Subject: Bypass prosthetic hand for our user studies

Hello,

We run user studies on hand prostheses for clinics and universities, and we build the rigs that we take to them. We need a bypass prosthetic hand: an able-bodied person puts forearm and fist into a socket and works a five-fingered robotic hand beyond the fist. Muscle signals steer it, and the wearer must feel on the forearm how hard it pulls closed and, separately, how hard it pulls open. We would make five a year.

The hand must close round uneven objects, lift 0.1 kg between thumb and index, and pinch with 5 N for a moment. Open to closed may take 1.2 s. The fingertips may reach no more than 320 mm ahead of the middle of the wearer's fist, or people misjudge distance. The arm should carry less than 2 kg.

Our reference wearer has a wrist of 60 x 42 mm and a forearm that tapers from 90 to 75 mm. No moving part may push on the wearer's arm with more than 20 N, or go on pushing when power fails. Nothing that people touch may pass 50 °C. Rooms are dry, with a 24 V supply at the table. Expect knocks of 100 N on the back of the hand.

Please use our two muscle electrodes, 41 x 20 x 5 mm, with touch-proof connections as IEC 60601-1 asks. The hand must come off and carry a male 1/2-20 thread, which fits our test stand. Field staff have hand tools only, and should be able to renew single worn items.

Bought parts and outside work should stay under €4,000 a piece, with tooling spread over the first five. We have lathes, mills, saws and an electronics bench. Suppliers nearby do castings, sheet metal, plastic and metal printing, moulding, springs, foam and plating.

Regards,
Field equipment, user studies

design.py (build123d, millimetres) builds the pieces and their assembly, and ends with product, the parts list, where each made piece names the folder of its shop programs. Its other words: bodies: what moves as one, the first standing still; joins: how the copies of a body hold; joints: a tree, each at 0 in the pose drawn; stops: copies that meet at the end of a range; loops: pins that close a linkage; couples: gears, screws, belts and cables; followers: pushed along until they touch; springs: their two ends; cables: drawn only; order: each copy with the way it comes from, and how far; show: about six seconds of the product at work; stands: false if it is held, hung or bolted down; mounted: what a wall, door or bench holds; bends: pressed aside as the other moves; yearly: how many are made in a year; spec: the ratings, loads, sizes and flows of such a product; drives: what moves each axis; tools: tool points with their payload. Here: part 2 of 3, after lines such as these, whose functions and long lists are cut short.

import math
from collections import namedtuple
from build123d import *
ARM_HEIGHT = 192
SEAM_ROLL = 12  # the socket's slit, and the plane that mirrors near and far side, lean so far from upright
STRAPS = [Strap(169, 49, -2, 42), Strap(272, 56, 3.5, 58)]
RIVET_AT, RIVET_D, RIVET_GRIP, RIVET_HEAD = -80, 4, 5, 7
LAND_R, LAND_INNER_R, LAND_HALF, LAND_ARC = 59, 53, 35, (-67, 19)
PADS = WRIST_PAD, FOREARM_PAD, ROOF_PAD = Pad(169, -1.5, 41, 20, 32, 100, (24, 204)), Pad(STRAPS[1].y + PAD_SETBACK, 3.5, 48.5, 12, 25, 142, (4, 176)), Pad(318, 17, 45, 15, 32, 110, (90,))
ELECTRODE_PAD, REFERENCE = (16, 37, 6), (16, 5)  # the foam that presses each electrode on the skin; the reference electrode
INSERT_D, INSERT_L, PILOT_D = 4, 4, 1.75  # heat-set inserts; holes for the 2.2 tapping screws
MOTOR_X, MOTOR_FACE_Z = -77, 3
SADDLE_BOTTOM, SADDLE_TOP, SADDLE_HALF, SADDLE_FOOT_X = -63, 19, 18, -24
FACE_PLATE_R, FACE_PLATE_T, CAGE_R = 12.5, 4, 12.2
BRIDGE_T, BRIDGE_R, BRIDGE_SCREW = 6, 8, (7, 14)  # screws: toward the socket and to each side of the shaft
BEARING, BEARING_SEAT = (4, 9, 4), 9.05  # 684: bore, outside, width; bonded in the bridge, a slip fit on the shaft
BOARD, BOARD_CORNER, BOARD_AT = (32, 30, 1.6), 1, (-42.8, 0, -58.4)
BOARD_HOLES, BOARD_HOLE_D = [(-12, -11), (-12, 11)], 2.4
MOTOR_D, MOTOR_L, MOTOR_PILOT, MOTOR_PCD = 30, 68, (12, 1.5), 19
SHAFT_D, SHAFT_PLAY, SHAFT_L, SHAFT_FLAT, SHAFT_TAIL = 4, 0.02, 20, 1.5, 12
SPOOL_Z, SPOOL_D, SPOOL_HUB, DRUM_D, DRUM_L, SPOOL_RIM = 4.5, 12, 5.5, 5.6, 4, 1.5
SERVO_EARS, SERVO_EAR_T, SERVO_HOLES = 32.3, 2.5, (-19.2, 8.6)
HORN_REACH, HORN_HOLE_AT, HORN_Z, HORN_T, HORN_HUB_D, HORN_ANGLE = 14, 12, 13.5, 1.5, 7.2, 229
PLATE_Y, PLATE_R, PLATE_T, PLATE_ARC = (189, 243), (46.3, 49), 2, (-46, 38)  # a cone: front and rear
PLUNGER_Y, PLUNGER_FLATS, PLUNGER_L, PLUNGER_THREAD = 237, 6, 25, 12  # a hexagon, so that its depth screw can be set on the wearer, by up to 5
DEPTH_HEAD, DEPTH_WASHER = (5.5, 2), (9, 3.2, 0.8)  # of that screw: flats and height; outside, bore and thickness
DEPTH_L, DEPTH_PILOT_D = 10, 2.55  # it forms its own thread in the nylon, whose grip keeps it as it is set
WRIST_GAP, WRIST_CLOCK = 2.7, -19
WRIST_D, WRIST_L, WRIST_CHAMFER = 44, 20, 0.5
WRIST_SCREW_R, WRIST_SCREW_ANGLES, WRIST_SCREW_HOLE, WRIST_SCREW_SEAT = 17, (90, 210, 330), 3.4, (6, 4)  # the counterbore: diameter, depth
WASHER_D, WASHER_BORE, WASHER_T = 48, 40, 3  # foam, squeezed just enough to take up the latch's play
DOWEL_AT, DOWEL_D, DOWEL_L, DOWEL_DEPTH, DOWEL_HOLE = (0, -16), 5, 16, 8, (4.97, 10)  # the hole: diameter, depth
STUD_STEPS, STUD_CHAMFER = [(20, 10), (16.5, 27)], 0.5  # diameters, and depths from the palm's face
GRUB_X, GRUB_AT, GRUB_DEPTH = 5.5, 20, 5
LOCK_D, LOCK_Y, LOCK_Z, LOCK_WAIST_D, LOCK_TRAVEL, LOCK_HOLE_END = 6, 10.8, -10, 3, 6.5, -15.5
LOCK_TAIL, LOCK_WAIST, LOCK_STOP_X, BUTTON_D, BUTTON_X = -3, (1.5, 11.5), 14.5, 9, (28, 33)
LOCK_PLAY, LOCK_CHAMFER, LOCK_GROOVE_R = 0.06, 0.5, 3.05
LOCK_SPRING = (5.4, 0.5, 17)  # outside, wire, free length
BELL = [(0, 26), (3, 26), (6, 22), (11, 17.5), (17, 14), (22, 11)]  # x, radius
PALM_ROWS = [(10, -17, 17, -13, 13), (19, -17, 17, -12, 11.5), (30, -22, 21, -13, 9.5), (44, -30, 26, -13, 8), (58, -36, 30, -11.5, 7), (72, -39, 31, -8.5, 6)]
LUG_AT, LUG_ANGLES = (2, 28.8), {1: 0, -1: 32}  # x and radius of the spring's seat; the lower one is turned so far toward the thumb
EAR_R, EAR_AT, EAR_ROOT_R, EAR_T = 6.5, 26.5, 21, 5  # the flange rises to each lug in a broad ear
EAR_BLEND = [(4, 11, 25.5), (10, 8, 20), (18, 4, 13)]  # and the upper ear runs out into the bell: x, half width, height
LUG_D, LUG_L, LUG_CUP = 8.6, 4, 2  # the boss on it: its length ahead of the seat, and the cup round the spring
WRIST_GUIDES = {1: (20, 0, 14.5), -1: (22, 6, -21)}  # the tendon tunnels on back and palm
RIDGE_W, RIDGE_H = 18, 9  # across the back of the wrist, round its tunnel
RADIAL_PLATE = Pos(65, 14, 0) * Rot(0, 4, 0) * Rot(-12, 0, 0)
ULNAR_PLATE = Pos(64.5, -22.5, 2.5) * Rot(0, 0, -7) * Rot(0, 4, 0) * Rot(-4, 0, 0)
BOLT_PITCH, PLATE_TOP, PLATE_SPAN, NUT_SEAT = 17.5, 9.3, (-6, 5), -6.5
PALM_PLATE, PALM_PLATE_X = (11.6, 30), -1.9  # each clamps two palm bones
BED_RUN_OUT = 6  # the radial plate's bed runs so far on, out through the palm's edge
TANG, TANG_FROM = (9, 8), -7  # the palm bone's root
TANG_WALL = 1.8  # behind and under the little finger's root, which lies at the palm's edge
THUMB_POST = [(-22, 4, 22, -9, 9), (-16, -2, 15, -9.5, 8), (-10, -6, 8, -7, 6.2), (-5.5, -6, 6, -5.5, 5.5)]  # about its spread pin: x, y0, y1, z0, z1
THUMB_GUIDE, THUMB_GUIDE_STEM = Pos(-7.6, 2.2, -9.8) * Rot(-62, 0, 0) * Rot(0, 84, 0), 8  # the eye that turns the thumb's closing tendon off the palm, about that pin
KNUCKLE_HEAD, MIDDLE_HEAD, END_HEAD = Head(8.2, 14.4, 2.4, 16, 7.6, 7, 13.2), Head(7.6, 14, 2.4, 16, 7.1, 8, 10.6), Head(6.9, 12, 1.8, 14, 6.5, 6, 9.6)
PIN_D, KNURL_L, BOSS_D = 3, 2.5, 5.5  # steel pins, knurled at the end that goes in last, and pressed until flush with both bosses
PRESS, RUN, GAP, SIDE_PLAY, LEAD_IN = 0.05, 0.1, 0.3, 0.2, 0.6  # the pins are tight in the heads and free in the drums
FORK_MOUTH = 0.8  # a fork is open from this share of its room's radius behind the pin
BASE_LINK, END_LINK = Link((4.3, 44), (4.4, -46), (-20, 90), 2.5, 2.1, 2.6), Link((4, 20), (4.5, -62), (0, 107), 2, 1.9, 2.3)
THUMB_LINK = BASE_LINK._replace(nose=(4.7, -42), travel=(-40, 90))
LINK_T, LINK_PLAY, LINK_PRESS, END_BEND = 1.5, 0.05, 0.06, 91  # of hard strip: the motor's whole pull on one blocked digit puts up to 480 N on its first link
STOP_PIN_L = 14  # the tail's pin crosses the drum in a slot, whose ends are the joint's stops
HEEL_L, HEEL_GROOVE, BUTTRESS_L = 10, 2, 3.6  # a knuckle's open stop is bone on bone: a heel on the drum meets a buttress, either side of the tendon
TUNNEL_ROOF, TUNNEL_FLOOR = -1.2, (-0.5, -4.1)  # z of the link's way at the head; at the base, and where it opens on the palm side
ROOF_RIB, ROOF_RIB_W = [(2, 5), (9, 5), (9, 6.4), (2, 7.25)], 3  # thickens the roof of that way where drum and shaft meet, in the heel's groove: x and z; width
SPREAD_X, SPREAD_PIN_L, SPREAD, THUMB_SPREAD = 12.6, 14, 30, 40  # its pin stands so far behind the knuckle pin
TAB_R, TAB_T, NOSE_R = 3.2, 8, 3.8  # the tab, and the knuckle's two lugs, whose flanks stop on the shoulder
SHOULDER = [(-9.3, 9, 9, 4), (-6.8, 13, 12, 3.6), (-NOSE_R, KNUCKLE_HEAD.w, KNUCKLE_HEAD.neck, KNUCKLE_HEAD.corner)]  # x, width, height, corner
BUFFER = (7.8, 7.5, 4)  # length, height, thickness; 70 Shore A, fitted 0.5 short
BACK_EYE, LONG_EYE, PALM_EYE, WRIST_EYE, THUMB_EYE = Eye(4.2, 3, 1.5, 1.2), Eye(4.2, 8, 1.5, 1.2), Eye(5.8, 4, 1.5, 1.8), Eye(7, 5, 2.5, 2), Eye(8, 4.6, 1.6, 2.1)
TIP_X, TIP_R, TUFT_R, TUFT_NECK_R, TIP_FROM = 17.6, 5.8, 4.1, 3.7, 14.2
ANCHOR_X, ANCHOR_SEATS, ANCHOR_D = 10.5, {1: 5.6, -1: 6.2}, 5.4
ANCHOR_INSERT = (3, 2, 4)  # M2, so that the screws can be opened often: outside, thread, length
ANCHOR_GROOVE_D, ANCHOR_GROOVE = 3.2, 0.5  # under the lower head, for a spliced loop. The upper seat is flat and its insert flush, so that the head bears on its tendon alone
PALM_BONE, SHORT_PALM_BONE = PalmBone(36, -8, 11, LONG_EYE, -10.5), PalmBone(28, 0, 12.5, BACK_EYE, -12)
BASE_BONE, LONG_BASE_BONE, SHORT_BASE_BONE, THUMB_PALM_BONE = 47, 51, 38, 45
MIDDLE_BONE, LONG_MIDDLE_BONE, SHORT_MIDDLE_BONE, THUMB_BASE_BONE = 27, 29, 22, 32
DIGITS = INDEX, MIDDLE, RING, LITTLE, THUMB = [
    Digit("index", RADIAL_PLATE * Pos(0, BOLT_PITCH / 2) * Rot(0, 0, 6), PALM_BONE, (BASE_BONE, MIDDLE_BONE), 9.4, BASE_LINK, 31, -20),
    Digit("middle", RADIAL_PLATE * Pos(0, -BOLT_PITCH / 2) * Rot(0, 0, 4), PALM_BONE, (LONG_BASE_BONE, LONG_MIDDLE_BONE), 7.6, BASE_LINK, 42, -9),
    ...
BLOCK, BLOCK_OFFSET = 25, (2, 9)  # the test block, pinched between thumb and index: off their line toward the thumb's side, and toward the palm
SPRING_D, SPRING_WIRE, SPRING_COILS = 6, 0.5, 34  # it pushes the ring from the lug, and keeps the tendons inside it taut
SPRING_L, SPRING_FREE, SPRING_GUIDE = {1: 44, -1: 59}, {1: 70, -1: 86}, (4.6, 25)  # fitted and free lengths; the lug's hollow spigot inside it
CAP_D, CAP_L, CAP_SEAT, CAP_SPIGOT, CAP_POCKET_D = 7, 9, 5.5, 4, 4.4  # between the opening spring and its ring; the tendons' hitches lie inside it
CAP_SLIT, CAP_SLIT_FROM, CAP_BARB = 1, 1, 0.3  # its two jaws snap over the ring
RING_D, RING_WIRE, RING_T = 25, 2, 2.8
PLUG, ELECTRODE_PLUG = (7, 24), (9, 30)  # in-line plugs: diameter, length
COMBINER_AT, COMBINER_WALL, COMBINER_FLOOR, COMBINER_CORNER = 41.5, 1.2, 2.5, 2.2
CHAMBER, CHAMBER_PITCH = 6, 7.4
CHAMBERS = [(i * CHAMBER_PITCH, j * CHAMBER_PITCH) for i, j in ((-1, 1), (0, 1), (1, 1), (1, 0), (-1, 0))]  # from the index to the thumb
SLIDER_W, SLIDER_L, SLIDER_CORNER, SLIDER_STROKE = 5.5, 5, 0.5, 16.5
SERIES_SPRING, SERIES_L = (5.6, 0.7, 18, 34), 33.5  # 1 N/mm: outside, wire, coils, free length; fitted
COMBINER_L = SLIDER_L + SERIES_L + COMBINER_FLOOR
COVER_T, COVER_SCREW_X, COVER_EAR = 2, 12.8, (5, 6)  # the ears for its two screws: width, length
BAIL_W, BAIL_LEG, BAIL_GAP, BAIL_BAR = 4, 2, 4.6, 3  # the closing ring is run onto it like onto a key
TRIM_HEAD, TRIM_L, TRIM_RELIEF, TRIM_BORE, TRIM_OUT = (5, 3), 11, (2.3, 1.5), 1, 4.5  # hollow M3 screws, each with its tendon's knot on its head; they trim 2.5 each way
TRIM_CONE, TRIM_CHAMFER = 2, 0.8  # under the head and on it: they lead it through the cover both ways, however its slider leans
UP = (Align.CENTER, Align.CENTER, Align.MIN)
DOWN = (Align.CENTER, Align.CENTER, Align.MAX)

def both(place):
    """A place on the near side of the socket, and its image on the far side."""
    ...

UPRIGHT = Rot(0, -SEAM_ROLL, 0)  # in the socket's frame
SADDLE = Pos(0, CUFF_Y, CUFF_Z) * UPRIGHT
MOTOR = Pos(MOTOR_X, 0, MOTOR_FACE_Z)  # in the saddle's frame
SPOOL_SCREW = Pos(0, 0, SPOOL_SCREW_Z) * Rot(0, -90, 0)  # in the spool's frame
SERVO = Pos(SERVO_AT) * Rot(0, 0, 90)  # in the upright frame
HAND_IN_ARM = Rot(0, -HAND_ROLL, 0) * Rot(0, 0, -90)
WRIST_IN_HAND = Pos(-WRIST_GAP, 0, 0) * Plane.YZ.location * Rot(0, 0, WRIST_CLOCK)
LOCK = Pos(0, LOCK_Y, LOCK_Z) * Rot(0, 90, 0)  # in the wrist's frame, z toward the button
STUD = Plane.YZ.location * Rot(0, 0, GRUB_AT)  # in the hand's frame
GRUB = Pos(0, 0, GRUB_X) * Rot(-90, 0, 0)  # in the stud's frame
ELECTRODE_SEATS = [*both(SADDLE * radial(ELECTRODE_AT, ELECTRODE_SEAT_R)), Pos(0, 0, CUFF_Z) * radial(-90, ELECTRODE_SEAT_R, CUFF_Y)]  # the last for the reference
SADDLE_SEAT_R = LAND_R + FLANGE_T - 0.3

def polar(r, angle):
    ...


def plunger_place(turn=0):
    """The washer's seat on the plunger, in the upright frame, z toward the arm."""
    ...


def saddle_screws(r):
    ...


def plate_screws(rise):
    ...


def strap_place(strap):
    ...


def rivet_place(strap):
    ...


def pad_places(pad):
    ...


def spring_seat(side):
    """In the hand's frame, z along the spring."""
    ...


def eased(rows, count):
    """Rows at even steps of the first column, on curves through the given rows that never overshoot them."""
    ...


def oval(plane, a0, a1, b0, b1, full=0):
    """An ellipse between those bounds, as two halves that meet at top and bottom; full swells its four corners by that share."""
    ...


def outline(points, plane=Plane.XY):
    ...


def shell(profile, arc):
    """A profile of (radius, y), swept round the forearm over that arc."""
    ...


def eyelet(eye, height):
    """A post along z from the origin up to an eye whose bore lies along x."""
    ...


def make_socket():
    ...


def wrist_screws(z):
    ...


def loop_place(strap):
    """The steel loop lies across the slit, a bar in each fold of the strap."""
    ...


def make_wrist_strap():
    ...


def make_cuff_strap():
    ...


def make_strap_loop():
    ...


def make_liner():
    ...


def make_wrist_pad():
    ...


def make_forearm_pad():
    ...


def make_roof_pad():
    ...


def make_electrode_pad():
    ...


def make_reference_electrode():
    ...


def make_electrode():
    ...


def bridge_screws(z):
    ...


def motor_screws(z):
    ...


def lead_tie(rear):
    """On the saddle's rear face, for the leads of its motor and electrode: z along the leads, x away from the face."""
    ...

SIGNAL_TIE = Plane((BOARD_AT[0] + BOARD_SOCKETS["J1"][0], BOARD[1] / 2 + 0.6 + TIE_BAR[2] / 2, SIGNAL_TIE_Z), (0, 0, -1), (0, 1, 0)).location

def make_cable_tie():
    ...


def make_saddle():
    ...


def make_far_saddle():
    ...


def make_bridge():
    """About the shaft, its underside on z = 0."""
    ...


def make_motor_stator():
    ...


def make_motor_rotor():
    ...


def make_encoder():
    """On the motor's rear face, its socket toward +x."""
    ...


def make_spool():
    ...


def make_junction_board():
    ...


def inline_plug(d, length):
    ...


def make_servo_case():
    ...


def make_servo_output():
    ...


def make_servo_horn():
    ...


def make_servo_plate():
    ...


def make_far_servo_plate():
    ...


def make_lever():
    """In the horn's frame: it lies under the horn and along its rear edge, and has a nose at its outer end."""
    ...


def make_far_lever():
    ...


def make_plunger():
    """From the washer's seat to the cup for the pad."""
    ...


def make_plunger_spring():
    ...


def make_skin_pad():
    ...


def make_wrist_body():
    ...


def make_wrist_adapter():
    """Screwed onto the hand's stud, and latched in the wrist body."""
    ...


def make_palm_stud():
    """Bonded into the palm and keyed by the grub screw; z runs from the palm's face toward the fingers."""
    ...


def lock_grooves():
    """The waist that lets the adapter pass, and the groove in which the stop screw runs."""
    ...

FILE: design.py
def make_release_pin():
    with BuildPart() as pin:
        with Locations((0, 0, LOCK_TAIL)):
            Cylinder((LOCK_D - LOCK_PLAY) / 2, BUTTON_X[0] - LOCK_TAIL, align=UP)
        with Locations((0, 0, BUTTON_X[0])):
            Cylinder(BUTTON_D / 2, BUTTON_X[1] - BUTTON_X[0], align=UP)
        ends = pin.edges().group_by(Axis.Z)
        chamfer(ends[0] + ends[-1], LOCK_CHAMFER)
        for start, end in lock_grooves():
            with BuildSketch(Plane.XY.offset(start)):
                Circle(LOCK_D)
                Circle(LOCK_WAIST_D / 2, mode=Mode.SUBTRACT)
            extrude(amount=end - start, mode=Mode.SUBTRACT)
    return pin.part


def make_wrist_washer():
    with BuildPart() as washer:
        with BuildSketch():
            Circle(WASHER_D / 2)
            Circle(WASHER_BORE / 2, mode=Mode.SUBTRACT)
        extrude(amount=WASHER_T)
    return washer.part


def tube(outside, bore, length):
    with BuildPart() as part:
        Cylinder(outside / 2, length, align=UP)
        Cylinder(bore / 2, length, align=UP, mode=Mode.SUBTRACT)
    return part.part


def make_release_spring():
    return tube(LOCK_SPRING[0], LOCK_SPRING[0] - 2 * LOCK_SPRING[1], LOCK_TAIL - LOCK_HOLE_END)


def make_tendon_spring():
    return tube(SPRING_D, SPRING_D - 2 * SPRING_WIRE, SPRING_L[1])


def make_far_tendon_spring():
    return tube(SPRING_D, SPRING_D - 2 * SPRING_WIRE, SPRING_L[-1])


def make_spring_cap():
    """On the opening spring's end, forked for the ring."""
    half, outer, inner = RING_T / 2 + 0.1, RING_D / 2 + 0.03, RING_D / 2 - RING_WIRE - 0.1
    jaw = [(0, half + GAP), (inner - 1.4, half + GAP), (inner - 0.5, RING_T / 2 - CAP_BARB), (inner - 0.1, RING_T / 2 - CAP_BARB), (inner + GAP, half), (outer, half)]
    with BuildPart() as cap:
        Cylinder(CAP_D / 2, CAP_L, align=UP)
        Cylinder(SPRING_GUIDE[0] / 2, CAP_SPIGOT, align=DOWN)
        chamfer(cap.edges().group_by(Axis.Z)[0], GAP)
        Cylinder(WRIST_EYE.bore / 2, 2 * CAP_L, mode=Mode.SUBTRACT)
        with Locations((0, 0, CAP_SLIT_FROM)):
            Cylinder(CAP_POCKET_D / 2, CAP_L, align=UP, mode=Mode.SUBTRACT)
            Box(CAP_D, CAP_SLIT, CAP_L, align=UP, mode=Mode.SUBTRACT)
        add(Pos(0, 0, CAP_SEAT + RING_D / 2) * shell([*jaw, *[(r, -y) for r, y in jaw[::-1]]], (-135, -45)), mode=Mode.SUBTRACT)
    return cap.part


def cover_screws(z):
    return [Pos(side * COVER_SCREW_X, CHAMBER_PITCH / 2, z) for side in (-1, 1)]


def combiner_section(ears):
    with BuildSketch() as section:
        with Locations((0, CHAMBER_PITCH / 2)):
            side = CHAMBER + 2 * COMBINER_WALL
            RectangleRounded(2 * CHAMBER_PITCH + side, CHAMBER_PITCH + side, COMBINER_CORNER)
            if ears:
                SlotCenterToCenter(2 * COVER_SCREW_X, COVER_EAR[0])
    return section.sketch


def make_combiner():
    low, high = -CHAMBER / 2 - COMBINER_WALL, CHAMBER_PITCH + CHAMBER / 2 + COMBINER_WALL
    with BuildPart() as combiner:
        extrude(combiner_section(False), COMBINER_L)
        extrude(combiner_section(True), COVER_EAR[1])
        with BuildSketch():  # square as far as the sliders go, and round beyond their stop
            with Locations(*CHAMBERS):
                RectangleRounded(CHAMBER + 0.1, CHAMBER + 0.1, SLIDER_CORNER)
        extrude(amount=SLIDER_L + SLIDER_STROKE, mode=Mode.SUBTRACT)
        with Locations(*CHAMBERS):
            Cylinder(CHAMBER / 2, SLIDER_L + SERIES_L, align=UP, mode=Mode.SUBTRACT)
            Cylinder(PALM_EYE.bore / 2, COMBINER_L, align=UP, mode=Mode.SUBTRACT)
        Cylinder(SPRING_D / 2 + GAP, SPRING_L[-1] - COMBINER_AT, align=UP, mode=Mode.SUBTRACT)
        Cylinder(WRIST_EYE.bore / 2, COMBINER_L, align=UP, mode=Mode.SUBTRACT)
        rear = combiner.faces().sort_by(Axis.Z)[-1]
        fillet([wire.edge() for wire in rear.inner_wires()], PALM_EYE.mouth)
        fillet(combiner.faces().sort_by(Axis.Z)[-1].outer_wire().edges(), 0.8)  # it glides on the bulb
        with BuildSketch(Plane.YZ.offset(-BAIL_W / 2)) as bail:
            with Locations((0, COMBINER_L)):
                Polygon((low, -2), (high, -2), (high, BAIL_BAR), (BAIL_BAR, BAIL_GAP + BAIL_BAR), (low, BAIL_GAP + BAIL_BAR), align=None)
                fillet(bail.vertices().group_by(Axis.Y)[-1], BAIL_LEG)
                Polygon((low + BAIL_LEG, -2), (high - BAIL_LEG, -2), (high - BAIL_LEG, 1), (-low - BAIL_LEG, BAIL_GAP), (low + BAIL_LEG, BAIL_GAP), align=None, mode=Mode.SUBTRACT)
        extrude(amount=BAIL_W)
        with Locations(*cover_screws(0)):
            Cylinder(PILOT_D / 2, COVER_EAR[1], align=UP, mode=Mode.SUBTRACT)
    return combiner.part


def make_combiner_cover():
    """The sliders rest on it by their corners; the trim screws pass through it."""
    with BuildPart() as cover:
        extrude(combiner_section(True), -COVER_T)
        chamfer(cover.edges().group_by(Axis.Z)[0], GAP)
        Cylinder(SPRING_D / 2 + GAP, COVER_T, align=DOWN, mode=Mode.SUBTRACT)
        with Locations(*CHAMBERS):
            Cylinder(TRIM_HEAD[0] / 2 + GAP, COVER_T, align=DOWN, mode=Mode.SUBTRACT)
        with Locations(*cover_screws(0)):
            Cylinder(1.2, COVER_T, align=DOWN, mode=Mode.SUBTRACT)
    return cover.part


def make_slider():
    with BuildPart() as slider:
        with BuildSketch():
            RectangleRounded(SLIDER_W, SLIDER_W, SLIDER_CORNER)
            Circle(1.5, mode=Mode.SUBTRACT)
        extrude(amount=SLIDER_L)
    return slider.part


def make_series_spring():
    return tube(SERIES_SPRING[0], SERIES_SPRING[0] - 2 * SERIES_SPRING[1], SERIES_L)


def make_trim_screw():
    """Its knurled head lies below z = 0."""
    with BuildPart() as screw:
        Cylinder(TRIM_HEAD[0] / 2, TRIM_HEAD[1], align=DOWN)
        chamfer(screw.edges().group_by(Axis.Z)[0], TRIM_CHAMFER)
        Cone(TRIM_HEAD[0] / 2, TRIM_RELIEF[0] / 2, TRIM_CONE, align=UP)
        Cylinder(TRIM_RELIEF[0] / 2, TRIM_L, align=UP)
        with Locations((0, 0, TRIM_L)):
            Cylinder(1.5, TRIM_L - TRIM_CONE - TRIM_RELIEF[1], align=DOWN)
        chamfer(screw.edges().group_by(Axis.Z)[-1], GAP)
        Cylinder(TRIM_BORE / 2, 2 * TRIM_L, mode=Mode.SUBTRACT)
    return screw.part


def make_key_ring():
    with BuildPart() as ring:
        with BuildSketch(Plane.XZ):
            with Locations(*[((RING_D - RING_WIRE) / 2, side * (RING_T / 4 - 0.02)) for side in (-1, 1)]):  # two flat turns
                RectangleRounded(RING_WIRE, RING_T / 2 + 0.04, 0.4)
        revolve(axis=Axis.Z)
    return ring.part


def make_block():
    with BuildPart() as block:
        Box(BLOCK, BLOCK, BLOCK)
        chamfer(block.edges(), 0.5)
    return block.part


# ================================================================ Bones
def shaft(rows, count=12):
    """Sections of a bone's shaft from rows of x, width, height and fullness."""
    return [oval(Plane.YZ.offset(x), -w / 2, w / 2, -h / 2, h / 2, full) for x, w, h, full in eased(rows, count)]


def link_pins(length, link, bend, next_bend):
    """Its tail and its nose, as x and z in the bone that it runs through."""
    return Vector(polar(link.tail[0], link.tail[1] + bend)), Vector(length, 0) + Vector(polar(link.nose[0], link.nose[1] - next_bend))


def link_length(length, link):
    """The joint ahead is straight when the joint behind is at its open stop."""
    tail, nose = link_pins(length, link, link.travel[0], 0)
    return (nose - tail).length


def follow(length, link, bend):
    """The bend that the link gives the joint ahead."""
    tail, r = link_pins(length, link, bend, 0)[0] - Vector(length, 0), link.nose[0]
    corner = math.acos((tail.length ** 2 + r ** 2 - link_length(length, link) ** 2) / (2 * tail.length * r))
    return link.nose[1] + 360 - math.degrees(math.atan2(tail.Y, tail.X) % (2 * math.pi) + corner)


def crank(pin):
    """The place of a link's pin about a joint."""
    x, z = polar(*pin)
    return Pos(x, 0, z)


def pin_hole(d, length):
    """Along y, with a lead-in at both ends."""
    r, half, lead = d / 2, length / 2, round(d / 10, 1)
    return Solid.revolve(outline([(0, -half), (r + lead, -half), (r, lead - half), (r, half - lead), (r + lead, half), (0, half)]), 360, Axis.Y)


def condyles(head):
    """A bone's head about the origin, with a boss on each side."""
    with BuildPart() as part:
        with BuildSketch():
            RectangleRounded(2 * head.r, head.w, head.corner)
            RectangleRounded(BOSS_D, head.pin, 0.5)
            split(bisect_by=Plane.YZ)
        revolve(axis=Axis.Y)
    return Rot(0, 45, 0) * part.part


def fork(head, link=None):
    """What is taken out of a head: room for the next bone's drum, a lead-in, and the holes of the joint's pin and of the link's tail."""
    half, room, inner, outer = head.drum_w / 2 + SIDE_PLAY, head.drum_r + GAP, head.r - LEAD_IN, head.r + 0.1
    with BuildPart() as part:
        with BuildSketch(Plane.XZ):
            Circle(room)
            with Locations((-FORK_MOUTH * room, 0)):
                Rectangle(3 * head.r, 4 * head.r, align=(Align.MIN, Align.CENTER))
        extrude(amount=half, both=True)
        add(shell([(inner, -half), (outer, inner - outer - half), (outer, outer - inner + half), (inner, half)], (80, 280)))
        add(pin_hole(PIN_D - PRESS, head.pin))
        if link:
            add(crank(link.tail) * pin_hole(link.pin - LINK_PRESS, head.w))
    return part.part


def fold(head, bend):
    """Where the shaft behind a head lies at the full bend, seen from the bone ahead."""
    with BuildSketch() as room:
        with Locations(Rot(0, 0, bend) * Pos(0, -head.neck / 2 - GAP)):
            Rectangle(30, 30, align=(Align.MAX, Align.MIN))
    return Plane.XZ * room.sketch


def jointed(sections, head, bend, link=None):
    """A bone's shaft on the drum that turns in that head; the drum is slit for the nose of the link behind."""
    with BuildPart() as drum:
        Cylinder(head.drum_r, head.drum_w, rotation=(90, 0, 0))
        chamfer(drum.edges().filter_by(GeomType.CIRCLE), GAP)
    with BuildPart() as bone:
        loft(sections)
        with Locations(*[Rot(side * 90, 0, 0) * Pos(0, 0, head.drum_w / 2) for side in (1, -1)]):  # room for the two cheeks
            Cylinder(head.r + GAP, head.w, align=UP, mode=Mode.SUBTRACT)
        extrude(fold(head, bend), head.w, both=True, mode=Mode.SUBTRACT)
        add(drum.part)
        add(pin_hole(PIN_D + RUN, head.drum_w), mode=Mode.SUBTRACT)
        if link:
            extrude(fold(head, bend), LINK_T / 2 + GAP, both=True, mode=Mode.SUBTRACT)
            Box(2 * head.r, LINK_T + 2 * GAP, 2 * head.r, align=(Align.MAX, Align.CENTER, Align.MAX), mode=Mode.SUBTRACT)
            add(crank(link.nose) * pin_hole(link.pin - LINK_PRESS, head.drum_w), mode=Mode.SUBTRACT)
    return bone.part


def link_way(length, link, head, eye_x):
    """What is taken out of a bone for its link: a pocket in the drum, a tunnel that opens beyond the last eye, and the slot for the tail's pin."""
    (r, angle), (low, high) = link.tail, link.travel
    pocket, opening, short = r + link.eye + GAP, eye_x + PALM_EYE.length / 2 + 0.5, math.degrees(GAP / r)
    start = angle + low + (0 if head is KNUCKLE_HEAD else short)  # a knuckle's pin stays clear of the slot's open end
    with BuildPart() as way:
        with BuildSketch(Plane.XZ):
            Circle(pocket)
            Polygon((0, pocket - 0.1), (0, TUNNEL_FLOOR[0]), (opening, TUNNEL_FLOOR[1]), (opening, -head.r), (length, -head.r), (length, TUNNEL_ROOF), align=None)
        extrude(amount=LINK_T / 2 + GAP, both=True)
        with BuildSketch(Plane.XZ):
            SlotArc(Edge.make_circle(r, start_angle=start, end_angle=angle + high - short), link.pin + 2 * GAP)
        extrude(amount=head.drum_w / 2, both=True)
    return way.part


def shoulder_eyes(bone):
    """Each eye: its side, its x and z, and its kind. These are about the spread pin; the thumb's post has only the upper one."""
    eyes = [(1, 8.2, bone.eye), (-1, bone.drop, PALM_EYE)] if bone else [(1, 8.2, BACK_EYE)]
    return [(side, -NOSE_R - eye.length / 2 - 0.1, z, eye) for side, z, eye in eyes]


def base_bone_eyes(digit):
    """The last one stands far enough back for the next bone's eye to fold in ahead of it."""
    length, drop = digit.lengths[0], digit.drop
    return [(1, length / 2 + 4.5, 6.3, BACK_EYE), (-1, 12.5, -drop - 0.6, PALM_EYE), (-1, length - max(16.5, drop + 9.6), -drop, PALM_EYE)]


def middle_bone_eyes(digit):
    length = digit.lengths[1]
    return [(1, length / 2 + 1.5, 6.5, BACK_EYE), (-1, length / 2, -digit.drop, PALM_EYE)]


def eyelets(eyes):
    return [Pos(x, 0, 0) * eyelet(eye, z) for _, x, z, eye in eyes]


def shoulder():
    """The end of a palm bone, about the spread pin: the face that carries the buffers, and the tab."""
    with BuildPart() as tab:
        with BuildSketch():
            Circle(TAB_R)
            Rectangle(NOSE_R + 1, 2 * TAB_R, align=(Align.MAX, Align.CENTER))
        extrude(amount=TAB_T / 2, both=True)
        chamfer(tab.edges().filter_by(GeomType.CIRCLE), LEAD_IN)
        add(Rot(90, 0, 0) * pin_hole(PIN_D + RUN, TAB_T), mode=Mode.SUBTRACT)
    with BuildPart() as part:
        for x, w, h, r in SHOULDER:
            with BuildSketch(Plane.YZ.offset(x)):
                RectangleRounded(w, h, r)
        loft()
        add(tab.part)
    return part.part


def lug_room():
    """Hollows the shoulder for the noses of the knuckle's lugs."""
    with BuildPart() as room:
        with Locations(*[Rot(turn, 0, 0) * Pos(0, 0, TAB_T / 2) for turn in (0, 180)]):
            Cylinder(NOSE_R + GAP, (SPREAD_PIN_L - TAB_T) / 2 + GAP, align=UP)
    return room.part


def spread_place(bone):
    return Pos(bone.length - SPREAD_X, 0, 0) * Rot(0, 0, bone.lean)


def palm_bone(size):
    """From its bolt to the spread pin."""
    start, end = PLATE_SPAN[1] + 0.2, size.length - SPREAD_X - NOSE_R - 1.5
    with BuildPart() as bone:
        loft(shaft([(start, 14, 12.5, 0), ((start + end) / 2, size.waist, 11, 0), (end, size.waist, 11, 0)], 7))
        with BuildSketch(Plane.YZ.offset(TANG_FROM)):
            RectangleRounded(*TANG, 1.5)
        extrude(amount=start + 1 - TANG_FROM)
        chamfer(bone.edges().group_by(Axis.X)[0], 0.6)
        Cylinder(1.7, TANG[1], mode=Mode.SUBTRACT)
        with Locations(spread_place(size)):
            add([shoulder(), *eyelets(shoulder_eyes(size))])
            add(lug_room(), mode=Mode.SUBTRACT)
    return bone.part


def open_stop(profile):
    """Heel or buttress: two fins of that profile, whose x counts from the face on which they meet; about the knuckle pin."""
    head = KNUCKLE_HEAD
    with BuildPart() as fins:
        with BuildSketch(Plane.XZ):
            with Locations((-FORK_MOUTH * (head.drum_r + GAP), 0)):
                Polygon(*profile, align=None)
        extrude(amount=head.drum_w / 2, both=True)
        Box(4 * head.r, HEEL_GROOVE, 4 * head.r, mode=Mode.SUBTRACT)
    return fins.part


def knuckle_head(spread, link):
    """The head that swings on a palm bone's tab, about its spread pin."""
    head, (x, y) = KNUCKLE_HEAD, polar(NOSE_R, 180 - spread)
    flank = [(x, y), (x + head.w * math.sin(math.radians(spread)), y + head.w * math.cos(math.radians(spread)))]
    buttress = open_stop([(0, head.neck / 2 - 1), (0, head.r), (-BUTTRESS_L / 2, head.r), (-BUTTRESS_L, head.neck / 2), (-BUTTRESS_L, head.neck / 2 - 1)])
    with BuildPart() as knuckle:
        with BuildSketch(Plane.YZ.offset(-NOSE_R - 1)):
            RectangleRounded(head.w - 0.2, head.neck, head.corner)
        extrude(amount=NOSE_R + SPREAD_X - 1)
        with BuildSketch():
            Circle(NOSE_R)
            Polygon(*flank[::-1], *[(u, -v) for u, v in flank], (SPREAD_X, -head.w), (SPREAD_X, head.w), align=None)
        extrude(amount=head.r, both=True, mode=Mode.INTERSECT)
        Cylinder(BOSS_D / 2, SPREAD_PIN_L)
        with Locations((TAB_R + GAP, 0, 0)):  # between the lugs; the buffers press on its floor
            Box(20, 20, TAB_T + 2 * SIDE_PLAY, align=(Align.MAX, Align.CENTER, Align.CENTER), mode=Mode.SUBTRACT)
        add(Rot(90, 0, 0) * pin_hole(PIN_D - PRESS, SPREAD_PIN_L), mode=Mode.SUBTRACT)
        with Locations((SPREAD_X, 0, 0)):
            add([condyles(head), buttress])
            add(fork(head, link), mode=Mode.SUBTRACT)
    return knuckle.part


def make_knuckle():
    return knuckle_head(SPREAD, BASE_LINK)


def make_saddle_bone():
    return knuckle_head(THUMB_SPREAD, THUMB_LINK)


def make_spread_buffer():
    with BuildPart() as buffer:
        Box(*BUFFER, align=(Align.MIN, Align.CENTER, Align.MIN))
    return buffer.part


def base_bone(digit):
    """From the knuckle pin to the middle joint."""
    length, link, top = digit.lengths[0], digit.link, KNUCKLE_HEAD.r
    heel = Rot(0, -link.travel[0], 0) * open_stop([(0, top / 2), (HEEL_L, top / 2), (HEEL_L, top - 1), (HEEL_L - 1, top), (GAP, top), (0, top - GAP)])
    rows = [(3, 13, 13.4, 0.04), (8.5, 13.6, 13.2, 0.04), (16, 12, 11, 0), (length - 15, 10.6, 9.8, 0), (length - 7, 12.8, 10.4, 0.1), (length - 2, 13.4, MIDDLE_HEAD.neck, 0.12)]
    eyes = base_bone_eyes(digit)
    with BuildPart() as bone:
        add([jointed(shaft(rows, 14), KNUCKLE_HEAD, link.travel[1]), heel, *eyelets(eyes)])
        with BuildSketch(Plane.XZ):
            Polygon(*ROOF_RIB, align=None)
        extrude(amount=ROOF_RIB_W / 2, both=True)
        with Locations((length, 0, 0)):
            add(condyles(MIDDLE_HEAD))
            add(fork(MIDDLE_HEAD, END_LINK), mode=Mode.SUBTRACT)
        add(link_way(length, link, KNUCKLE_HEAD, eyes[-1][1]), mode=Mode.SUBTRACT)
    return bone.part


def middle_bone(digit):
    """From the middle joint to the end joint."""
    length = digit.lengths[1]
    rows = [(3, 13, 12.2, 0.04), (8, 13.2, 12, 0.04), (length / 2 + 2, 10.6, 9.6, 0.04), (length - 2, 11.4, END_HEAD.neck, 0.12)]
    eyes = middle_bone_eyes(digit)
    with BuildPart() as bone:
        add([jointed(shaft(rows), MIDDLE_HEAD, END_LINK.travel[1], digit.link), *eyelets(eyes)])
        with Locations((length, 0, 0)):
            add(condyles(END_HEAD))
            add(fork(END_HEAD), mode=Mode.SUBTRACT)
        add(link_way(length, END_LINK, MIDDLE_HEAD, eyes[-1][1]), mode=Mode.SUBTRACT)
    return bone.part


def make_metacarpal():
    return palm_bone(PALM_BONE)


def make_short_metacarpal():
    return palm_bone(SHORT_PALM_BONE)


def make_proximal_phalanx():
    return base_bone(INDEX)


def make_long_proximal_phalanx():
    return base_bone(MIDDLE)


def make_ring_proximal_phalanx():
    return base_bone(RING)


def make_short_proximal_phalanx():
    return base_bone(LITTLE)


def make_thumb_metacarpal():
    return base_bone(THUMB)


def make_middle_phalanx():
    return middle_bone(INDEX)


def make_long_middle_phalanx():
    return middle_bone(MIDDLE)


def make_ring_middle_phalanx():
    return middle_bone(RING)


def make_short_middle_phalanx():
    return middle_bone(LITTLE)


def make_thumb_phalanx():
    return middle_bone(THUMB)


ANCHORS = {side: Pos(ANCHOR_X, 0, 0) * Rot(90 - 90 * side, 0, 0) * Pos(0, 0, seat) for side, seat in ANCHOR_SEATS.items()}
ANCHOR_FLOORS = {1: ANCHORS[1], -1: ANCHORS[-1] * Pos(0, 0, -ANCHOR_GROOVE)}
FINGERTIP = Pos(TIP_X, 0, 0) * Rot(0, 90, 0)


def tuft():
    """The knob at the end of a finger, along z about its centre."""
    with BuildPart() as knob:
        Sphere(TUFT_R)
        Cylinder(TUFT_NECK_R, TIP_X - TIP_FROM + 1, align=DOWN)
    return knob.part


def make_distal_phalanx():
    with BuildPart() as bone:
        add(jointed(shaft([(3, 11.4, 11.2, 0), (9, 11.4, 11, 0), (TIP_FROM, 9.6, 9.2, 0)], 6), END_HEAD, END_BEND, END_LINK))
        add(FINGERTIP * tuft())
        with Locations(*ANCHORS.values()):  # seats of the two tendon screws, on one hole for both inserts
            Cylinder(ANCHOR_D / 2, 4, align=DOWN)
            Cylinder(ANCHOR_INSERT[0] / 2, 7, align=DOWN, mode=Mode.SUBTRACT)
        with Locations(ANCHOR_FLOORS[-1]):
            Cylinder(ANCHOR_GROOVE_D / 2, 2, align=UP, mode=Mode.SUBTRACT)
            Box(ANCHOR_D, 1.2, 2, align=(Align.MAX, Align.CENTER, Align.MIN), mode=Mode.SUBTRACT)
    return bone.part


def make_fingertip():
    with BuildPart() as tip:
        with BuildSketch(Plane.XZ):
            with BuildLine():
                Polyline((0, TIP_R), (0, TIP_FROM - TIP_X), (TIP_R - 0.5, TIP_FROM - TIP_X), (TIP_R, 0))
                RadiusArc((TIP_R, 0), (0, TIP_R), -TIP_R)
            make_face()
        revolve(axis=Axis.Z)
        add(tuft(), mode=Mode.SUBTRACT)
    return tip.part


def link_eyes(length, link):
    """The centres of a link's tail and nose, about the middle of its bar."""
    rise = link.eye - link.bar / 2
    run = math.sqrt(link_length(length, link) ** 2 / 4 - rise ** 2)
    return [(-run, -rise), (run, rise)]


def flat_link(length, link, allowance=0):
    """Its bar runs off the outer side of each eye, and so clears both joints' pins."""
    eyes = link_eyes(length, link)
    with BuildPart() as part:
        with BuildSketch() as sketch:
            Rectangle(2 * eyes[1][0], link.bar)
            with Locations(*eyes):
                Circle(link.eye)
            fillet(sketch.vertices().sort_by_distance((0, 0, 0))[:2], 0.8)
            with Locations(*eyes):
                Circle((link.pin + LINK_PLAY - allowance) / 2, mode=Mode.SUBTRACT)
        extrude(amount=LINK_T)
    return part.part


def make_proximal_link():
    return flat_link(BASE_BONE, BASE_LINK)


def make_long_proximal_link():
    return flat_link(LONG_BASE_BONE, BASE_LINK)


def make_short_proximal_link():
    return flat_link(SHORT_BASE_BONE, BASE_LINK)


def make_thumb_base_link():
    return flat_link(THUMB_PALM_BONE, THUMB_LINK)


def make_middle_link():
    return flat_link(MIDDLE_BONE, END_LINK)


def make_long_middle_link():
    return flat_link(LONG_MIDDLE_BONE, END_LINK)


def make_short_middle_link():
    return flat_link(SHORT_MIDDLE_BONE, END_LINK)


def make_thumb_end_link():
    return flat_link(THUMB_BASE_BONE, END_LINK)


def spring_room():
    """What is taken out of a lug, z along the spring: its cup round the spigot, the ear's corner above the cup's rim, and the tendons' bore with both mouths rounded."""
    bore, mouth, (guide, length), cup = WRIST_EYE.bore / 2, WRIST_EYE.mouth, SPRING_GUIDE, SPRING_D / 2 + 0.2
    with BuildPart() as room:
        with BuildSketch(Plane.XZ) as section:
            Polygon((0, -LUG_L - 2), (bore + mouth + 0.2, -LUG_L - 2), (bore + mouth + 0.2, -LUG_L), (bore, -LUG_L), (bore, length), (guide / 2 - GAP, length),
                    (guide / 2, length - 1), (guide / 2, 0), (cup, 0), (cup, LUG_CUP), (EAR_R, LUG_CUP), (EAR_R, length + 2), (0, length + 2), align=None)
            ends = section.vertices().filter_by(lambda v: abs(v.X - bore) < 0.01).sort_by(Axis.Y)
            fillet(ends[0], mouth)
            fillet(ends[1], 0.6)
        revolve(axis=Axis.Z)
    return room.part

def lug_ear(side):
    with BuildPart() as ear:
        with BuildSketch(Plane.YZ):
            Circle(EAR_ROOT_R)
            with Locations(*[polar(EAR_AT, side * 90 + angle) for angle in {0, LUG_ANGLES[side]}]):
                Circle(EAR_R)
            make_hull()
        extrude(amount=EAR_T)
        fillet(ear.edges().group_by(Axis.X)[-1], 1.2)
    return ear.part


def wrist_ridge():
    with BuildPart() as ridge:
        with BuildSketch(Plane.YZ):
            with Locations((0, WRIST_EYE.d / 2 - RIDGE_H / 2 - 0.5)):
                SlotOverall(RIDGE_W, RIDGE_H)
        extrude(amount=WRIST_EYE.length / 2 - 0.2, both=True)
        fillet(ridge.edges().filter_by(Axis.X, reverse=True), 1.2)
        Cylinder(WRIST_EYE.d / 2 - 0.1, WRIST_EYE.length, rotation=(0, 90, 0), mode=Mode.SUBTRACT)
    return Pos(WRIST_GUIDES[1]) * ridge.part


def ulnar_bed():
    """It stands out of the palm's edge, and walls in the little finger's root to its floor."""
    rear = TANG_FROM - GAP - TANG_WALL
    with BuildPart() as bed:
        with BuildSketch(Plane.XY.offset(TANG[1] / 2 - GAP)):
            with Locations((rear, 0)):
                RectangleRounded(-2 * rear, PALM_PLATE[1] + 2 * GAP, TANG_WALL + GAP, align=(Align.MIN, Align.CENTER))
        extrude(amount=GAP - TANG[1] - TANG_WALL)
        fillet(bed.edges().group_by(Axis.Z)[0], TANG_WALL)
    return ULNAR_PLATE * bed.part


def make_palm():
    blend = Solid.make_loft([oval(Plane.YZ.offset(x), -half, half, 0, top).outer_wire() for x, half, top in EAR_BLEND])
    trim = [lug_ear(1), lug_ear(-1), blend, wrist_ridge(), ulnar_bed()]
    with BuildPart() as palm:
        for x, y0, y1, z0, z1 in eased(PALM_ROWS, 9):
            with BuildSketch(Plane.YZ.offset(x)):
                with Locations(((y0 + y1) / 2, (z0 + z1) / 2)):
                    RectangleRounded(y1 - y0, z1 - z0, 0.44 * (z1 - z0))
        loft()
        with BuildSketch():  # the bell that meets the wrist
            with BuildLine():
                Polyline(BELL[-1], (BELL[-1][0], 0), (0, 0), BELL[0], BELL[1])
                Spline(*BELL[1:])
            make_face()
        revolve(axis=Axis.X)
        add(trim)
        for side, (x, y, z) in WRIST_GUIDES.items():
            with Locations(spring_seat(side)):  # lug for spring and tendons
                with Locations((0, 0, LUG_CUP)):
                    Cylinder(LUG_D / 2, LUG_CUP + LUG_L, align=DOWN)
                Cylinder(SPRING_D / 2, SPRING_GUIDE[1], align=UP)
                add(spring_room(), mode=Mode.SUBTRACT)
            add(Pos(x, y, 0) * eyelet(WRIST_EYE, z))
        with Locations(THUMB.root):  # the thumb's post
            add(Solid.make_loft([oval(Plane.YZ.offset(x), *bounds).outer_wire() for x, *bounds in eased(THUMB_POST, 7)]))
            add([shoulder(), *eyelets(shoulder_eyes(None)), THUMB_GUIDE * Pos(0, 0, -THUMB_GUIDE_STEM) * eyelet(THUMB_EYE, THUMB_GUIDE_STEM)])
            add(lug_room(), mode=Mode.SUBTRACT)
        for place, run_out in ((RADIAL_PLATE, BED_RUN_OUT), (ULNAR_PLATE, 0)):  # beds of the two plates, a little below the roots of the palm bones
            with BuildSketch(Plane(place).offset(TANG[1] / 2 - GAP)) as bed:
                with Locations((PALM_PLATE_X + 5, 0)):
                    RectangleRounded(PALM_PLATE[0] + 10 + 2 * GAP, PALM_PLATE[1] + 2 * GAP, 3 + GAP)
            extrude(amount=-TANG[1] / 2)
            for shift in {0, run_out}:
                extrude(Pos(Plane(place).y_dir * shift) * bed.sketch, PLATE_TOP, mode=Mode.SUBTRACT)
        for digit in DIGITS[:4]:
            with Locations(digit.root):
                with Locations((PLATE_SPAN[1], 0, 0)):
                    Box(20, BOLT_PITCH + 5, 40, align=(Align.MIN, Align.CENTER, Align.CENTER), mode=Mode.SUBTRACT)
                Cylinder(1.7, 40, mode=Mode.SUBTRACT)
                with Locations((TANG_FROM - GAP, 0, -TANG[1] / 2)):
                    Box(20, TANG[0] + GAP, 2 * TANG[1], align=(Align.MIN, Align.CENTER, Align.MIN), mode=Mode.SUBTRACT)
            with BuildSketch(Plane(digit.root).offset(NUT_SEAT)):
                RegularPolygon(2.9, 6, major_radius=False)
            extrude(amount=-10, mode=Mode.SUBTRACT)
        with Locations(STUD):  # the stud's seat, with room for the glue
            for k, (diameter, depth) in enumerate(STUD_STEPS):
                Cylinder((diameter + GAP) / 2, depth + k * GAP, align=UP, mode=Mode.SUBTRACT)
            with Locations(GRUB):
                Cylinder(1.7, 30, align=UP, mode=Mode.SUBTRACT)
        with Locations(WRIST_IN_HAND * Pos(*DOWEL_AT, WRIST_GAP)):
            Cylinder((DOWEL_D + GAP) / 2, DOWEL_L - DOWEL_DEPTH - WRIST_GAP + 1, align=UP, mode=Mode.SUBTRACT)
            Cone(DOWEL_D / 2 + 0.8, DOWEL_D / 2, 0.8, align=UP, mode=Mode.SUBTRACT)
    return palm.part


def make_palm_plate():
    with BuildPart() as plate:
        with BuildSketch(Plane.XY.offset(TANG[1] / 2)):
            with Locations((PALM_PLATE_X, 0)):
                RectangleRounded(*PALM_PLATE, 3)
        extrude(amount=PLATE_TOP - TANG[1] / 2)
        fillet(plate.edges().group_by(Axis.Z)[-1], 0.8)  # the opening tendons run over it
        with Locations((0, -BOLT_PITCH / 2), (0, BOLT_PITCH / 2)):
            Cylinder(1.7, PLATE_TOP, align=UP, mode=Mode.SUBTRACT)
    return plate.part


# ================================================================ Standard parts
def pan_screw(d, length, head, height):
    with BuildPart() as screw:
        Cylinder(head / 2, height, align=UP)
        fillet(screw.edges().group_by(Axis.Z)[-1], height / 2)
        Cylinder(d / 2, length, align=DOWN)
        with Locations((0, 0, height)):  # cross recess
            Box(head / 2, d / 5, height / 2, align=DOWN, mode=Mode.SUBTRACT)
            Box(d / 5, head / 2, height / 2, align=DOWN, mode=Mode.SUBTRACT)
    return screw.part


def socket_screw(d, length, key, head=0):
    """A cap screw, or without a head a set screw."""
    with BuildPart() as screw:
        Cylinder(d / 2, length, align=DOWN)
        if head:
            Cylinder(head / 2, d, align=UP)
        with BuildSketch(Plane.XY.offset(d if head else 0)):
            RegularPolygon(key / 2, 6, major_radius=False)
        extrude(amount=-d / 2, mode=Mode.SUBTRACT)
    return screw.part


def hexagon_screw(d, length, flats, height):
    with BuildPart() as screw:
        with BuildSketch():
            RegularPolygon(flats / 2, 6, major_radius=False)
        extrude(amount=height)
        Cylinder(d / 2, length, align=DOWN)
    return screw.part


def dowel(d, length):
    with BuildPart() as pin:
        Cylinder(d / 2, length, align=UP)
        chamfer(pin.edges().filter_by(GeomType.CIRCLE), d / 10)
    return pin.part


def hinge_pin(d, length):
    with BuildPart() as pin:
        add(dowel(d, length))
        with PolarLocations(d / 2, 10):
            Box(d / 15, d / 15, min(KNURL_L, length / 3), rotation=(0, 0, 45), align=UP, mode=Mode.SUBTRACT)
    return pin.part


def make_nut():
    with BuildPart() as nut:
        with BuildSketch():
            RegularPolygon(2.75, 6, major_radius=False)
            Circle(1.5, mode=Mode.SUBTRACT)
        extrude(amount=2.4)
    return nut.part


def make_insert():
    with BuildPart() as insert:
        Cylinder(INSERT_D / 2, INSERT_L, align=DOWN)
        Cylinder(1.5, INSERT_L, align=DOWN, mode=Mode.SUBTRACT)
    return insert.part


def make_tendon_insert():
    outside, bore, length = ANCHOR_INSERT
    with BuildPart() as insert:
        Cylinder(outside / 2, length, align=DOWN)
        Cylinder(bore / 2, length, align=DOWN, mode=Mode.SUBTRACT)
    return insert.part


def make_rivet():
    with BuildPart() as rivet:
        with BuildSketch(Plane.XZ):
            with BuildLine():
                Polyline((RIVET_HEAD / 2, 0), (RIVET_D / 2, 0), (RIVET_D / 2, -RIVET_GRIP), (RIVET_HEAD / 2, -RIVET_GRIP))
                TangentArc((0, -RIVET_GRIP - 2.4), (RIVET_HEAD / 2, -RIVET_GRIP), tangent=(1, 0))
                Line((0, -RIVET_GRIP - 2.4), (0, 2.4))
                TangentArc((0, 2.4), (RIVET_HEAD / 2, 0), tangent=(1, 0))
            make_face()
        revolve(axis=Axis.Z)
    return rivet.part


# ================================================================ Where everything stands
ARM = Pos(0, 0, ARM_HEIGHT)
SOCKET = ARM * Rot(0, SEAM_ROLL, 0)
HAND = ARM * HAND_IN_ARM
WRIST = HAND * WRIST_IN_HAND
saddles = [SOCKET * place for place in both(SADDLE)]  # the near one opens the hand, the far one closes it
motors = [place * MOTOR for place in saddles]
encoders = [SOCKET * place for place in both(SADDLE * MOTOR * Pos(0, 0, -MOTOR_L) * Rot(0, 0, 90))]
bridges = [place * Pos(0, 0, SADDLE_TOP - MOTOR_FACE_Z) for place in motors]
plates = [SOCKET * place for place in both(UPRIGHT)]
servos = [SOCKET * place for place in both(UPRIGHT * SERVO)]
horns = [SOCKET * place for place in both(UPRIGHT * SERVO * Rot(0, 0, HORN_ANGLE))]
plungers = [SOCKET * place for place in both(UPRIGHT * plunger_place())]
electrodes = [SOCKET * seat * Pos(0, 0, -ELECTRODE_PAD[2]) for seat in ELECTRODE_SEATS]
board = saddles[0] * Pos(BOARD_AT) * Rot(180, 0, 0)
springs = {side: HAND * spring_seat(side) for side in (1, -1)}
combiner = springs[-1] * Pos(0, 0, COMBINER_AT) * Rot(0, 0, 180)
sliders = [combiner * Pos(x, y) for x, y in CHAMBERS]
ring_seats = {1: springs[1] * Pos(0, 0, SPRING_L[1] + CAP_SEAT), -1: combiner * Pos(0, 0, COMBINER_L + BAIL_GAP - RING_WIRE - 0.2)}
rings = {side: seat * Pos(0, 0, RING_D / 2) * Rot(90, 0, 0) for side, seat in ring_seats.items()}
plugs = [ARM * Plane(origin=at, z_dir=way).location for at, way in
         (((-65, 366, -115), (0.65, 0, 0.76)), ((-83, 372, -139), (0.7, 0, 0.7)), ((-78, 358, -145), (0.85, 0, 0.5)), ((-27, 370, -180), (0, 0, 1)))]
ties = [saddles[0] * lead_tie(1), saddles[1] * lead_tie(-1), saddles[0] * SIGNAL_TIE]

Bones = namedtuple("Bones", "root spread head base middle end base_link end_link")


def bends(digit, bend):
    """Of its three joints, from the knuckle's."""
    second = follow(digit.lengths[0], digit.link, bend)
    return bend, second, follow(digit.lengths[1], END_LINK, second)


def link_place(length, link, bend, next_bend):
    """In the bone that it runs through."""
    tail, nose = link_pins(length, link, bend, next_bend)
    middle, (run, rise) = (tail + nose) / 2, link_eyes(length, link)[1]
    slope = math.degrees(math.atan2((nose - tail).Y, (nose - tail).X) - math.atan2(rise, run))
    return Pos(middle.X, 0, middle.Y) * Rot(0, -slope, 0) * Rot(90, 0, 0) * Pos(0, 0, -LINK_T / 2)


def posed(digit):
    first, second, third = bends(digit, digit.pose)
    root = HAND * digit.root
    spread = root * spread_place(digit.palm_bone) if digit.palm_bone else root
    head = spread * Pos(SPREAD_X, 0, 0)
    base = head * Rot(0, first, 0)
    middle = base * Pos(digit.lengths[0], 0, 0) * Rot(0, second, 0)
    end = middle * Pos(digit.lengths[1], 0, 0) * Rot(0, third, 0)
    return Bones(root, spread, head, base, middle, end,
                 base * link_place(digit.lengths[0], digit.link, first, second), middle * link_place(digit.lengths[1], END_LINK, second, third))


def link_joints(digit, d):
    """The tail and the nose of each of its two links."""
    return [(d.head * crank(digit.link.tail), d.middle * crank(digit.link.nose)), (d.base * Pos(digit.lengths[0], 0, 0) * crank(END_LINK.tail), d.end * crank(END_LINK.nose))]


def pin_place(joint, length):
    return joint * Rot(90, 0, 0) * Pos(0, 0, -length / 2)


def block_place():
    """Square to the line between the two fingertips, x toward the thumb."""
    a, b = ((d.end * FINGERTIP).position for d in (index, thumb))
    across = Plane(index.head).y_dir
    return Plane((a + b) / 2, x_dir=b - a, z_dir=across.cross(b - a)).location * Pos(0, -BLOCK_OFFSET[0], BLOCK_OFFSET[1])


digits = index, middle, ring, little, thumb = [posed(digit) for digit in DIGITS]
base_axes, end_axes = zip(*[link_joints(digit, d) for digit, d in zip(DIGITS, digits)])
buffers = [d.spread * Pos(-NOSE_R, 0, 0) * Rot(turn, 0, 0) * Pos(0, 0, TAB_R) for d in digits for turn in (-90, 90)]
block = block_place()

if __name__ == "__main__":
    bridge, stator, rotor, encoder, spool = make_bridge(), make_motor_stator(), make_motor_rotor(), make_encoder(), make_spool()
    servo_case, servo_output, servo_horn, skin_pad = make_servo_case(), make_servo_output(), make_servo_horn(), make_skin_pad()
    liner, electrode, strap_loop, rivet, insert, plug, key_ring = make_liner(), make_electrode(), make_strap_loop(), make_rivet(), make_insert(), inline_plug(*PLUG), make_key_ring()
    metacarpal, knuckle, distal = make_metacarpal(), make_knuckle(), make_distal_phalanx()
    fingertip, nut, tendon_insert, buffer = make_fingertip(), make_nut(), make_tendon_insert(), make_spread_buffer()
    slider, series_spring, trim_screw = make_slider(), make_series_spring(), make_trim_screw()
    plunger, plunger_spring, depth_screw, depth_washer = make_plunger(), make_plunger_spring(), hexagon_screw(3, DEPTH_L, *DEPTH_HEAD), tube(*DEPTH_WASHER)
    joint_pin, end_pin, spread_pin = hinge_pin(PIN_D, MIDDLE_HEAD.pin), hinge_pin(PIN_D, END_HEAD.pin), hinge_pin(PIN_D, SPREAD_PIN_L)
    proximal_link, link_pin, stop_pin = make_proximal_link(), hinge_pin(BASE_LINK.pin, MIDDLE_HEAD.drum_w), hinge_pin(BASE_LINK.pin, STOP_PIN_L)
    middle_link, end_link_pin, end_stop_pin = make_middle_link(), hinge_pin(END_LINK.pin, END_HEAD.drum_w), hinge_pin(END_LINK.pin, STOP_PIN_L)
    wrist_pad, forearm_pad, electrode_pad = make_wrist_pad(), make_forearm_pad(), make_electrode_pad()
    palm_plate, cable_tie = make_palm_plate(), make_cable_tie()
    inner_ring, outer_ring = tube(5.6, BEARING[0], BEARING[2]), tube(BEARING[1], 5.7, BEARING[2])
    mount_screw, palm_bolt, anchor_screw = pan_screw(3, 6, 5.6, 2.4), pan_screw(3, 20, 5.6, 2.4), pan_screw(2, 4, 4, 1.6)
    bridge_screw, small_screw, servo_screw = pan_screw(2.9, 13, 5.5, 2.4), pan_screw(2.2, 6.5, 4.2, 1.8), pan_screw(2.2, 9.5, 4.2, 1.8)
    motor_screw, wrist_screw, spool_screw = socket_screw(2.5, 8, 2, 4.5), socket_screw(3, 20, 2.5, 5.5), socket_screw(3, 4, 1.5)
    assembly = Compound(children=[
        SOCKET * make_socket(),  # Socket-1
        SOCKET * strap_place(STRAPS[0]) * make_wrist_strap(),  # Wrist strap-1
        SOCKET * strap_place(STRAPS[1]) * make_cuff_strap(),  # Cuff strap-1
        *[SOCKET * strap_place(strap) * loop_place(strap) * strap_loop for strap in STRAPS],  # Strap loop
        *[SOCKET * rivet_place(strap) * rivet for strap in STRAPS],  # Rivet
        *[place * liner for place in saddles],  # Liner
        *[SOCKET * place * wrist_pad for place in pad_places(WRIST_PAD)],  # Wrist pad
        *[SOCKET * place * forearm_pad for place in pad_places(FOREARM_PAD)],  # Forearm pad
        SOCKET * pad_places(ROOF_PAD)[0] * make_roof_pad(),  # Roof pad-1
        *[place * electrode_pad for place in electrodes],  # Electrode pad
        *[place * electrode for place in electrodes[:2]],  # Electrode
        electrodes[2] * make_reference_electrode(),  # Reference electrode-1
        *[place * hole * insert for place in saddles for hole in saddle_screws(LAND_R - 0.1)],  # Insert
        *[SOCKET * side * insert for hole in plate_screws(-0.2) for side in both(UPRIGHT * hole)],  # Insert
        *[WRIST * hole * insert for hole in wrist_screws(-WRIST_L)],  # Insert
        *[place * hole * mount_screw for place in saddles for hole in saddle_screws(SADDLE_SEAT_R)],  # Mount screw
        *[SOCKET * side * mount_screw for hole in plate_screws(PLATE_T - 0.3) for side in both(UPRIGHT * hole)],  # Mount screw
        saddles[0] * make_saddle(),  # Saddle-1
        saddles[1] * make_far_saddle(),  # Far saddle-1
        *[place * stator for place in motors],  # Motor stator
        *[place * rotor for place in motors],  # Motor rotor
        *[place * encoder for place in encoders],  # Encoder
        *[place * hole * motor_screw for place in motors for hole in motor_screws(FACE_PLATE_T)],  # Motor screw
        *[place * Pos(0, 0, SPOOL_Z) * spool for place in motors],  # Spool
        *[place * Pos(0, 0, SPOOL_Z) * SPOOL_SCREW * Pos(0, 0, SHAFT_FLAT + 4) * spool_screw for place in motors],  # Spool screw
        *[place * bridge for place in bridges],  # Bridge
        *[place * outer_ring for place in bridges],  # Bearing outer ring
        *[place * inner_ring for place in bridges],  # Bearing inner ring
        *[place * hole * bridge_screw for place in bridges for hole in bridge_screws(BRIDGE_T)],  # Bridge screw
        board * make_junction_board(),  # Junction board-1
        *[board * Pos(x, y, BOARD[2]) * small_screw for x, y in BOARD_HOLES],  # Board screw
        *[place * cable_tie for place in ties],  # Cable tie
        plugs[0] * plug,  # Signal plug-1
        plugs[1] * inline_plug(*ELECTRODE_PLUG),  # Electrode plug-1
        plugs[2] * plug,  # Motor plug-1
        plugs[3] * plug,  # Far motor plug-1
        plates[0] * make_servo_plate(),  # Servo plate-1
        plates[1] * make_far_servo_plate(),  # Far servo plate-1
        *[place * servo_case for place in servos],  # Servo case
        *[place * servo_output for place in horns],  # Servo output
        *[place * servo_horn for place in horns],  # Servo horn
        *[place * Pos(x, 0, SERVO_EAR_T) * servo_screw for place in servos for x in SERVO_HOLES],  # Servo screw
        horns[0] * make_lever(),  # Lever-1
        horns[1] * make_far_lever(),  # Far lever-1
        *[place * Pos(side * HORN_HOLE_AT, 0, HORN_Z + HORN_T) * small_screw for place in horns for side in (-1, 1)],  # Lever screw
        *[place * plunger for place in plungers],  # Plunger
        *[place * plunger_spring for place in plungers],  # Plunger spring
        *[place * Rot(180, 0, 0) * depth_washer for place in plungers],  # Depth washer
        *[place * Rot(180, 0, 0) * Pos(0, 0, DEPTH_WASHER[2]) * depth_screw for place in plungers],  # Depth screw
        *[place * Pos(0, 0, PLUNGER_L) * Rot(180, 0, 0) * skin_pad for place in plungers],  # Skin pad
        WRIST * make_wrist_body(),  # Wrist body-1
        *[WRIST * hole * wrist_screw for hole in wrist_screws(-WRIST_SCREW_SEAT[1])],  # Wrist screw
        WRIST * LOCK * make_release_pin(),  # Release pin-1
        WRIST * LOCK * Pos(0, 0, LOCK_HOLE_END) * make_release_spring(),  # Release spring-1
        WRIST * Pos(LOCK_STOP_X, LOCK_Y, -0.1) * socket_screw(3, 8, 1.5),  # Stop screw-1
        WRIST * Pos(*DOWEL_AT, -DOWEL_DEPTH) * dowel(DOWEL_D, DOWEL_L),  # Wrist dowel-1
        WRIST * make_wrist_washer(),  # Wrist washer-1
        WRIST * make_wrist_adapter(),  # Wrist adapter-1
        HAND * STUD * make_palm_stud(),  # Palm stud-1
        HAND * STUD * GRUB * Pos(0, 0, STUD_STEPS[0][0] / 2 - GRUB_DEPTH + 12) * socket_screw(3, 12, 1.5),  # Grub screw-1
        HAND * make_palm(),  # Palm-1
        springs[1] * make_tendon_spring(),  # Tendon spring-1
        springs[-1] * make_far_tendon_spring(),  # Far tendon spring-1
        springs[1] * Pos(0, 0, SPRING_L[1]) * make_spring_cap(),  # Spring cap-1
        combiner * make_combiner(),  # Combiner-1
        combiner * make_combiner_cover(),  # Combiner cover-1
        *[combiner * hole * Rot(180, 0, 0) * small_screw for hole in cover_screws(-COVER_T)],  # Cover screw
        *[place * slider for place in sliders],  # Slider
        *[place * Pos(0, 0, SLIDER_L) * series_spring for place in sliders],  # Series spring
        *[place * Pos(0, 0, -TRIM_OUT) * trim_screw for place in sliders],  # Trim screw
        *[place * key_ring for place in rings.values()],  # Key ring
        *[d.root * metacarpal for d in (index, middle, ring)],  # Metacarpal
        little.root * make_short_metacarpal(),  # Short metacarpal-1
        *[HAND * place * palm_plate for place in (RADIAL_PLATE, ULNAR_PLATE)],  # Palm plate
        *[d.root * Pos(0, 0, PLATE_TOP) * palm_bolt for d in digits[:4]],  # Palm bolt
        *[d.root * Pos(0, 0, NUT_SEAT - 2.4) * nut for d in digits[:4]],  # Palm nut
        *[place * buffer for place in buffers],  # Spread buffer
        *[d.spread * knuckle for d in digits[:4]],  # Knuckle
        thumb.spread * make_saddle_bone(),  # Saddle bone-1
        index.base * make_proximal_phalanx(),  # Proximal phalanx-1
        middle.base * make_long_proximal_phalanx(),  # Long proximal phalanx-1
        ring.base * make_ring_proximal_phalanx(),  # Ring proximal phalanx-1
        little.base * make_short_proximal_phalanx(),  # Short proximal phalanx-1
        thumb.base * make_thumb_metacarpal(),  # Thumb metacarpal-1
        index.middle * make_middle_phalanx(),  # Middle phalanx-1
        middle.middle * make_long_middle_phalanx(),  # Long middle phalanx-1
        ring.middle * make_ring_middle_phalanx(),  # Ring middle phalanx-1
        little.middle * make_short_middle_phalanx(),  # Short middle phalanx-1
        thumb.middle * make_thumb_phalanx(),  # Thumb phalanx-1
        *[d.end * distal for d in digits],  # Distal phalanx
        *[d.end * FINGERTIP * fingertip for d in digits],  # Fingertip
        *[d.end * floor * tendon_insert for d in digits for floor in ANCHOR_FLOORS.values()],  # Tendon insert
        *[d.end * seat * anchor_screw for d in digits for seat in ANCHORS.values()],  # Tendon screw
        *[pin_place(d.head, KNUCKLE_HEAD.pin) * joint_pin for d in digits],  # Knuckle pin
        *[pin_place(d.spread * Rot(90, 0, 0), SPREAD_PIN_L) * spread_pin for d in digits],  # Spread pin
        *[pin_place(d.middle, MIDDLE_HEAD.pin) * joint_pin for d in digits],  # Middle pin
        *[pin_place(d.end, END_HEAD.pin) * end_pin for d in digits],  # End pin
        *[d.base_link * proximal_link for d in (index, ring)],  # Proximal link
        middle.base_link * make_long_proximal_link(),  # Long proximal link-1
        little.base_link * make_short_proximal_link(),  # Short proximal link-1
        thumb.base_link * make_thumb_base_link(),  # Thumb base link-1
        *[d.end_link * middle_link for d in (index, ring)],  # Middle link
        middle.end_link * make_long_middle_link(),  # Long middle link-1
        little.end_link * make_short_middle_link(),  # Short middle link-1
        thumb.end_link * make_thumb_end_link(),  # Thumb end link-1
        *[pin_place(tail, STOP_PIN_L) * stop_pin for tail, _ in base_axes],  # Stop pin
        *[pin_place(nose, MIDDLE_HEAD.drum_w) * link_pin for _, nose in base_axes],  # Link pin
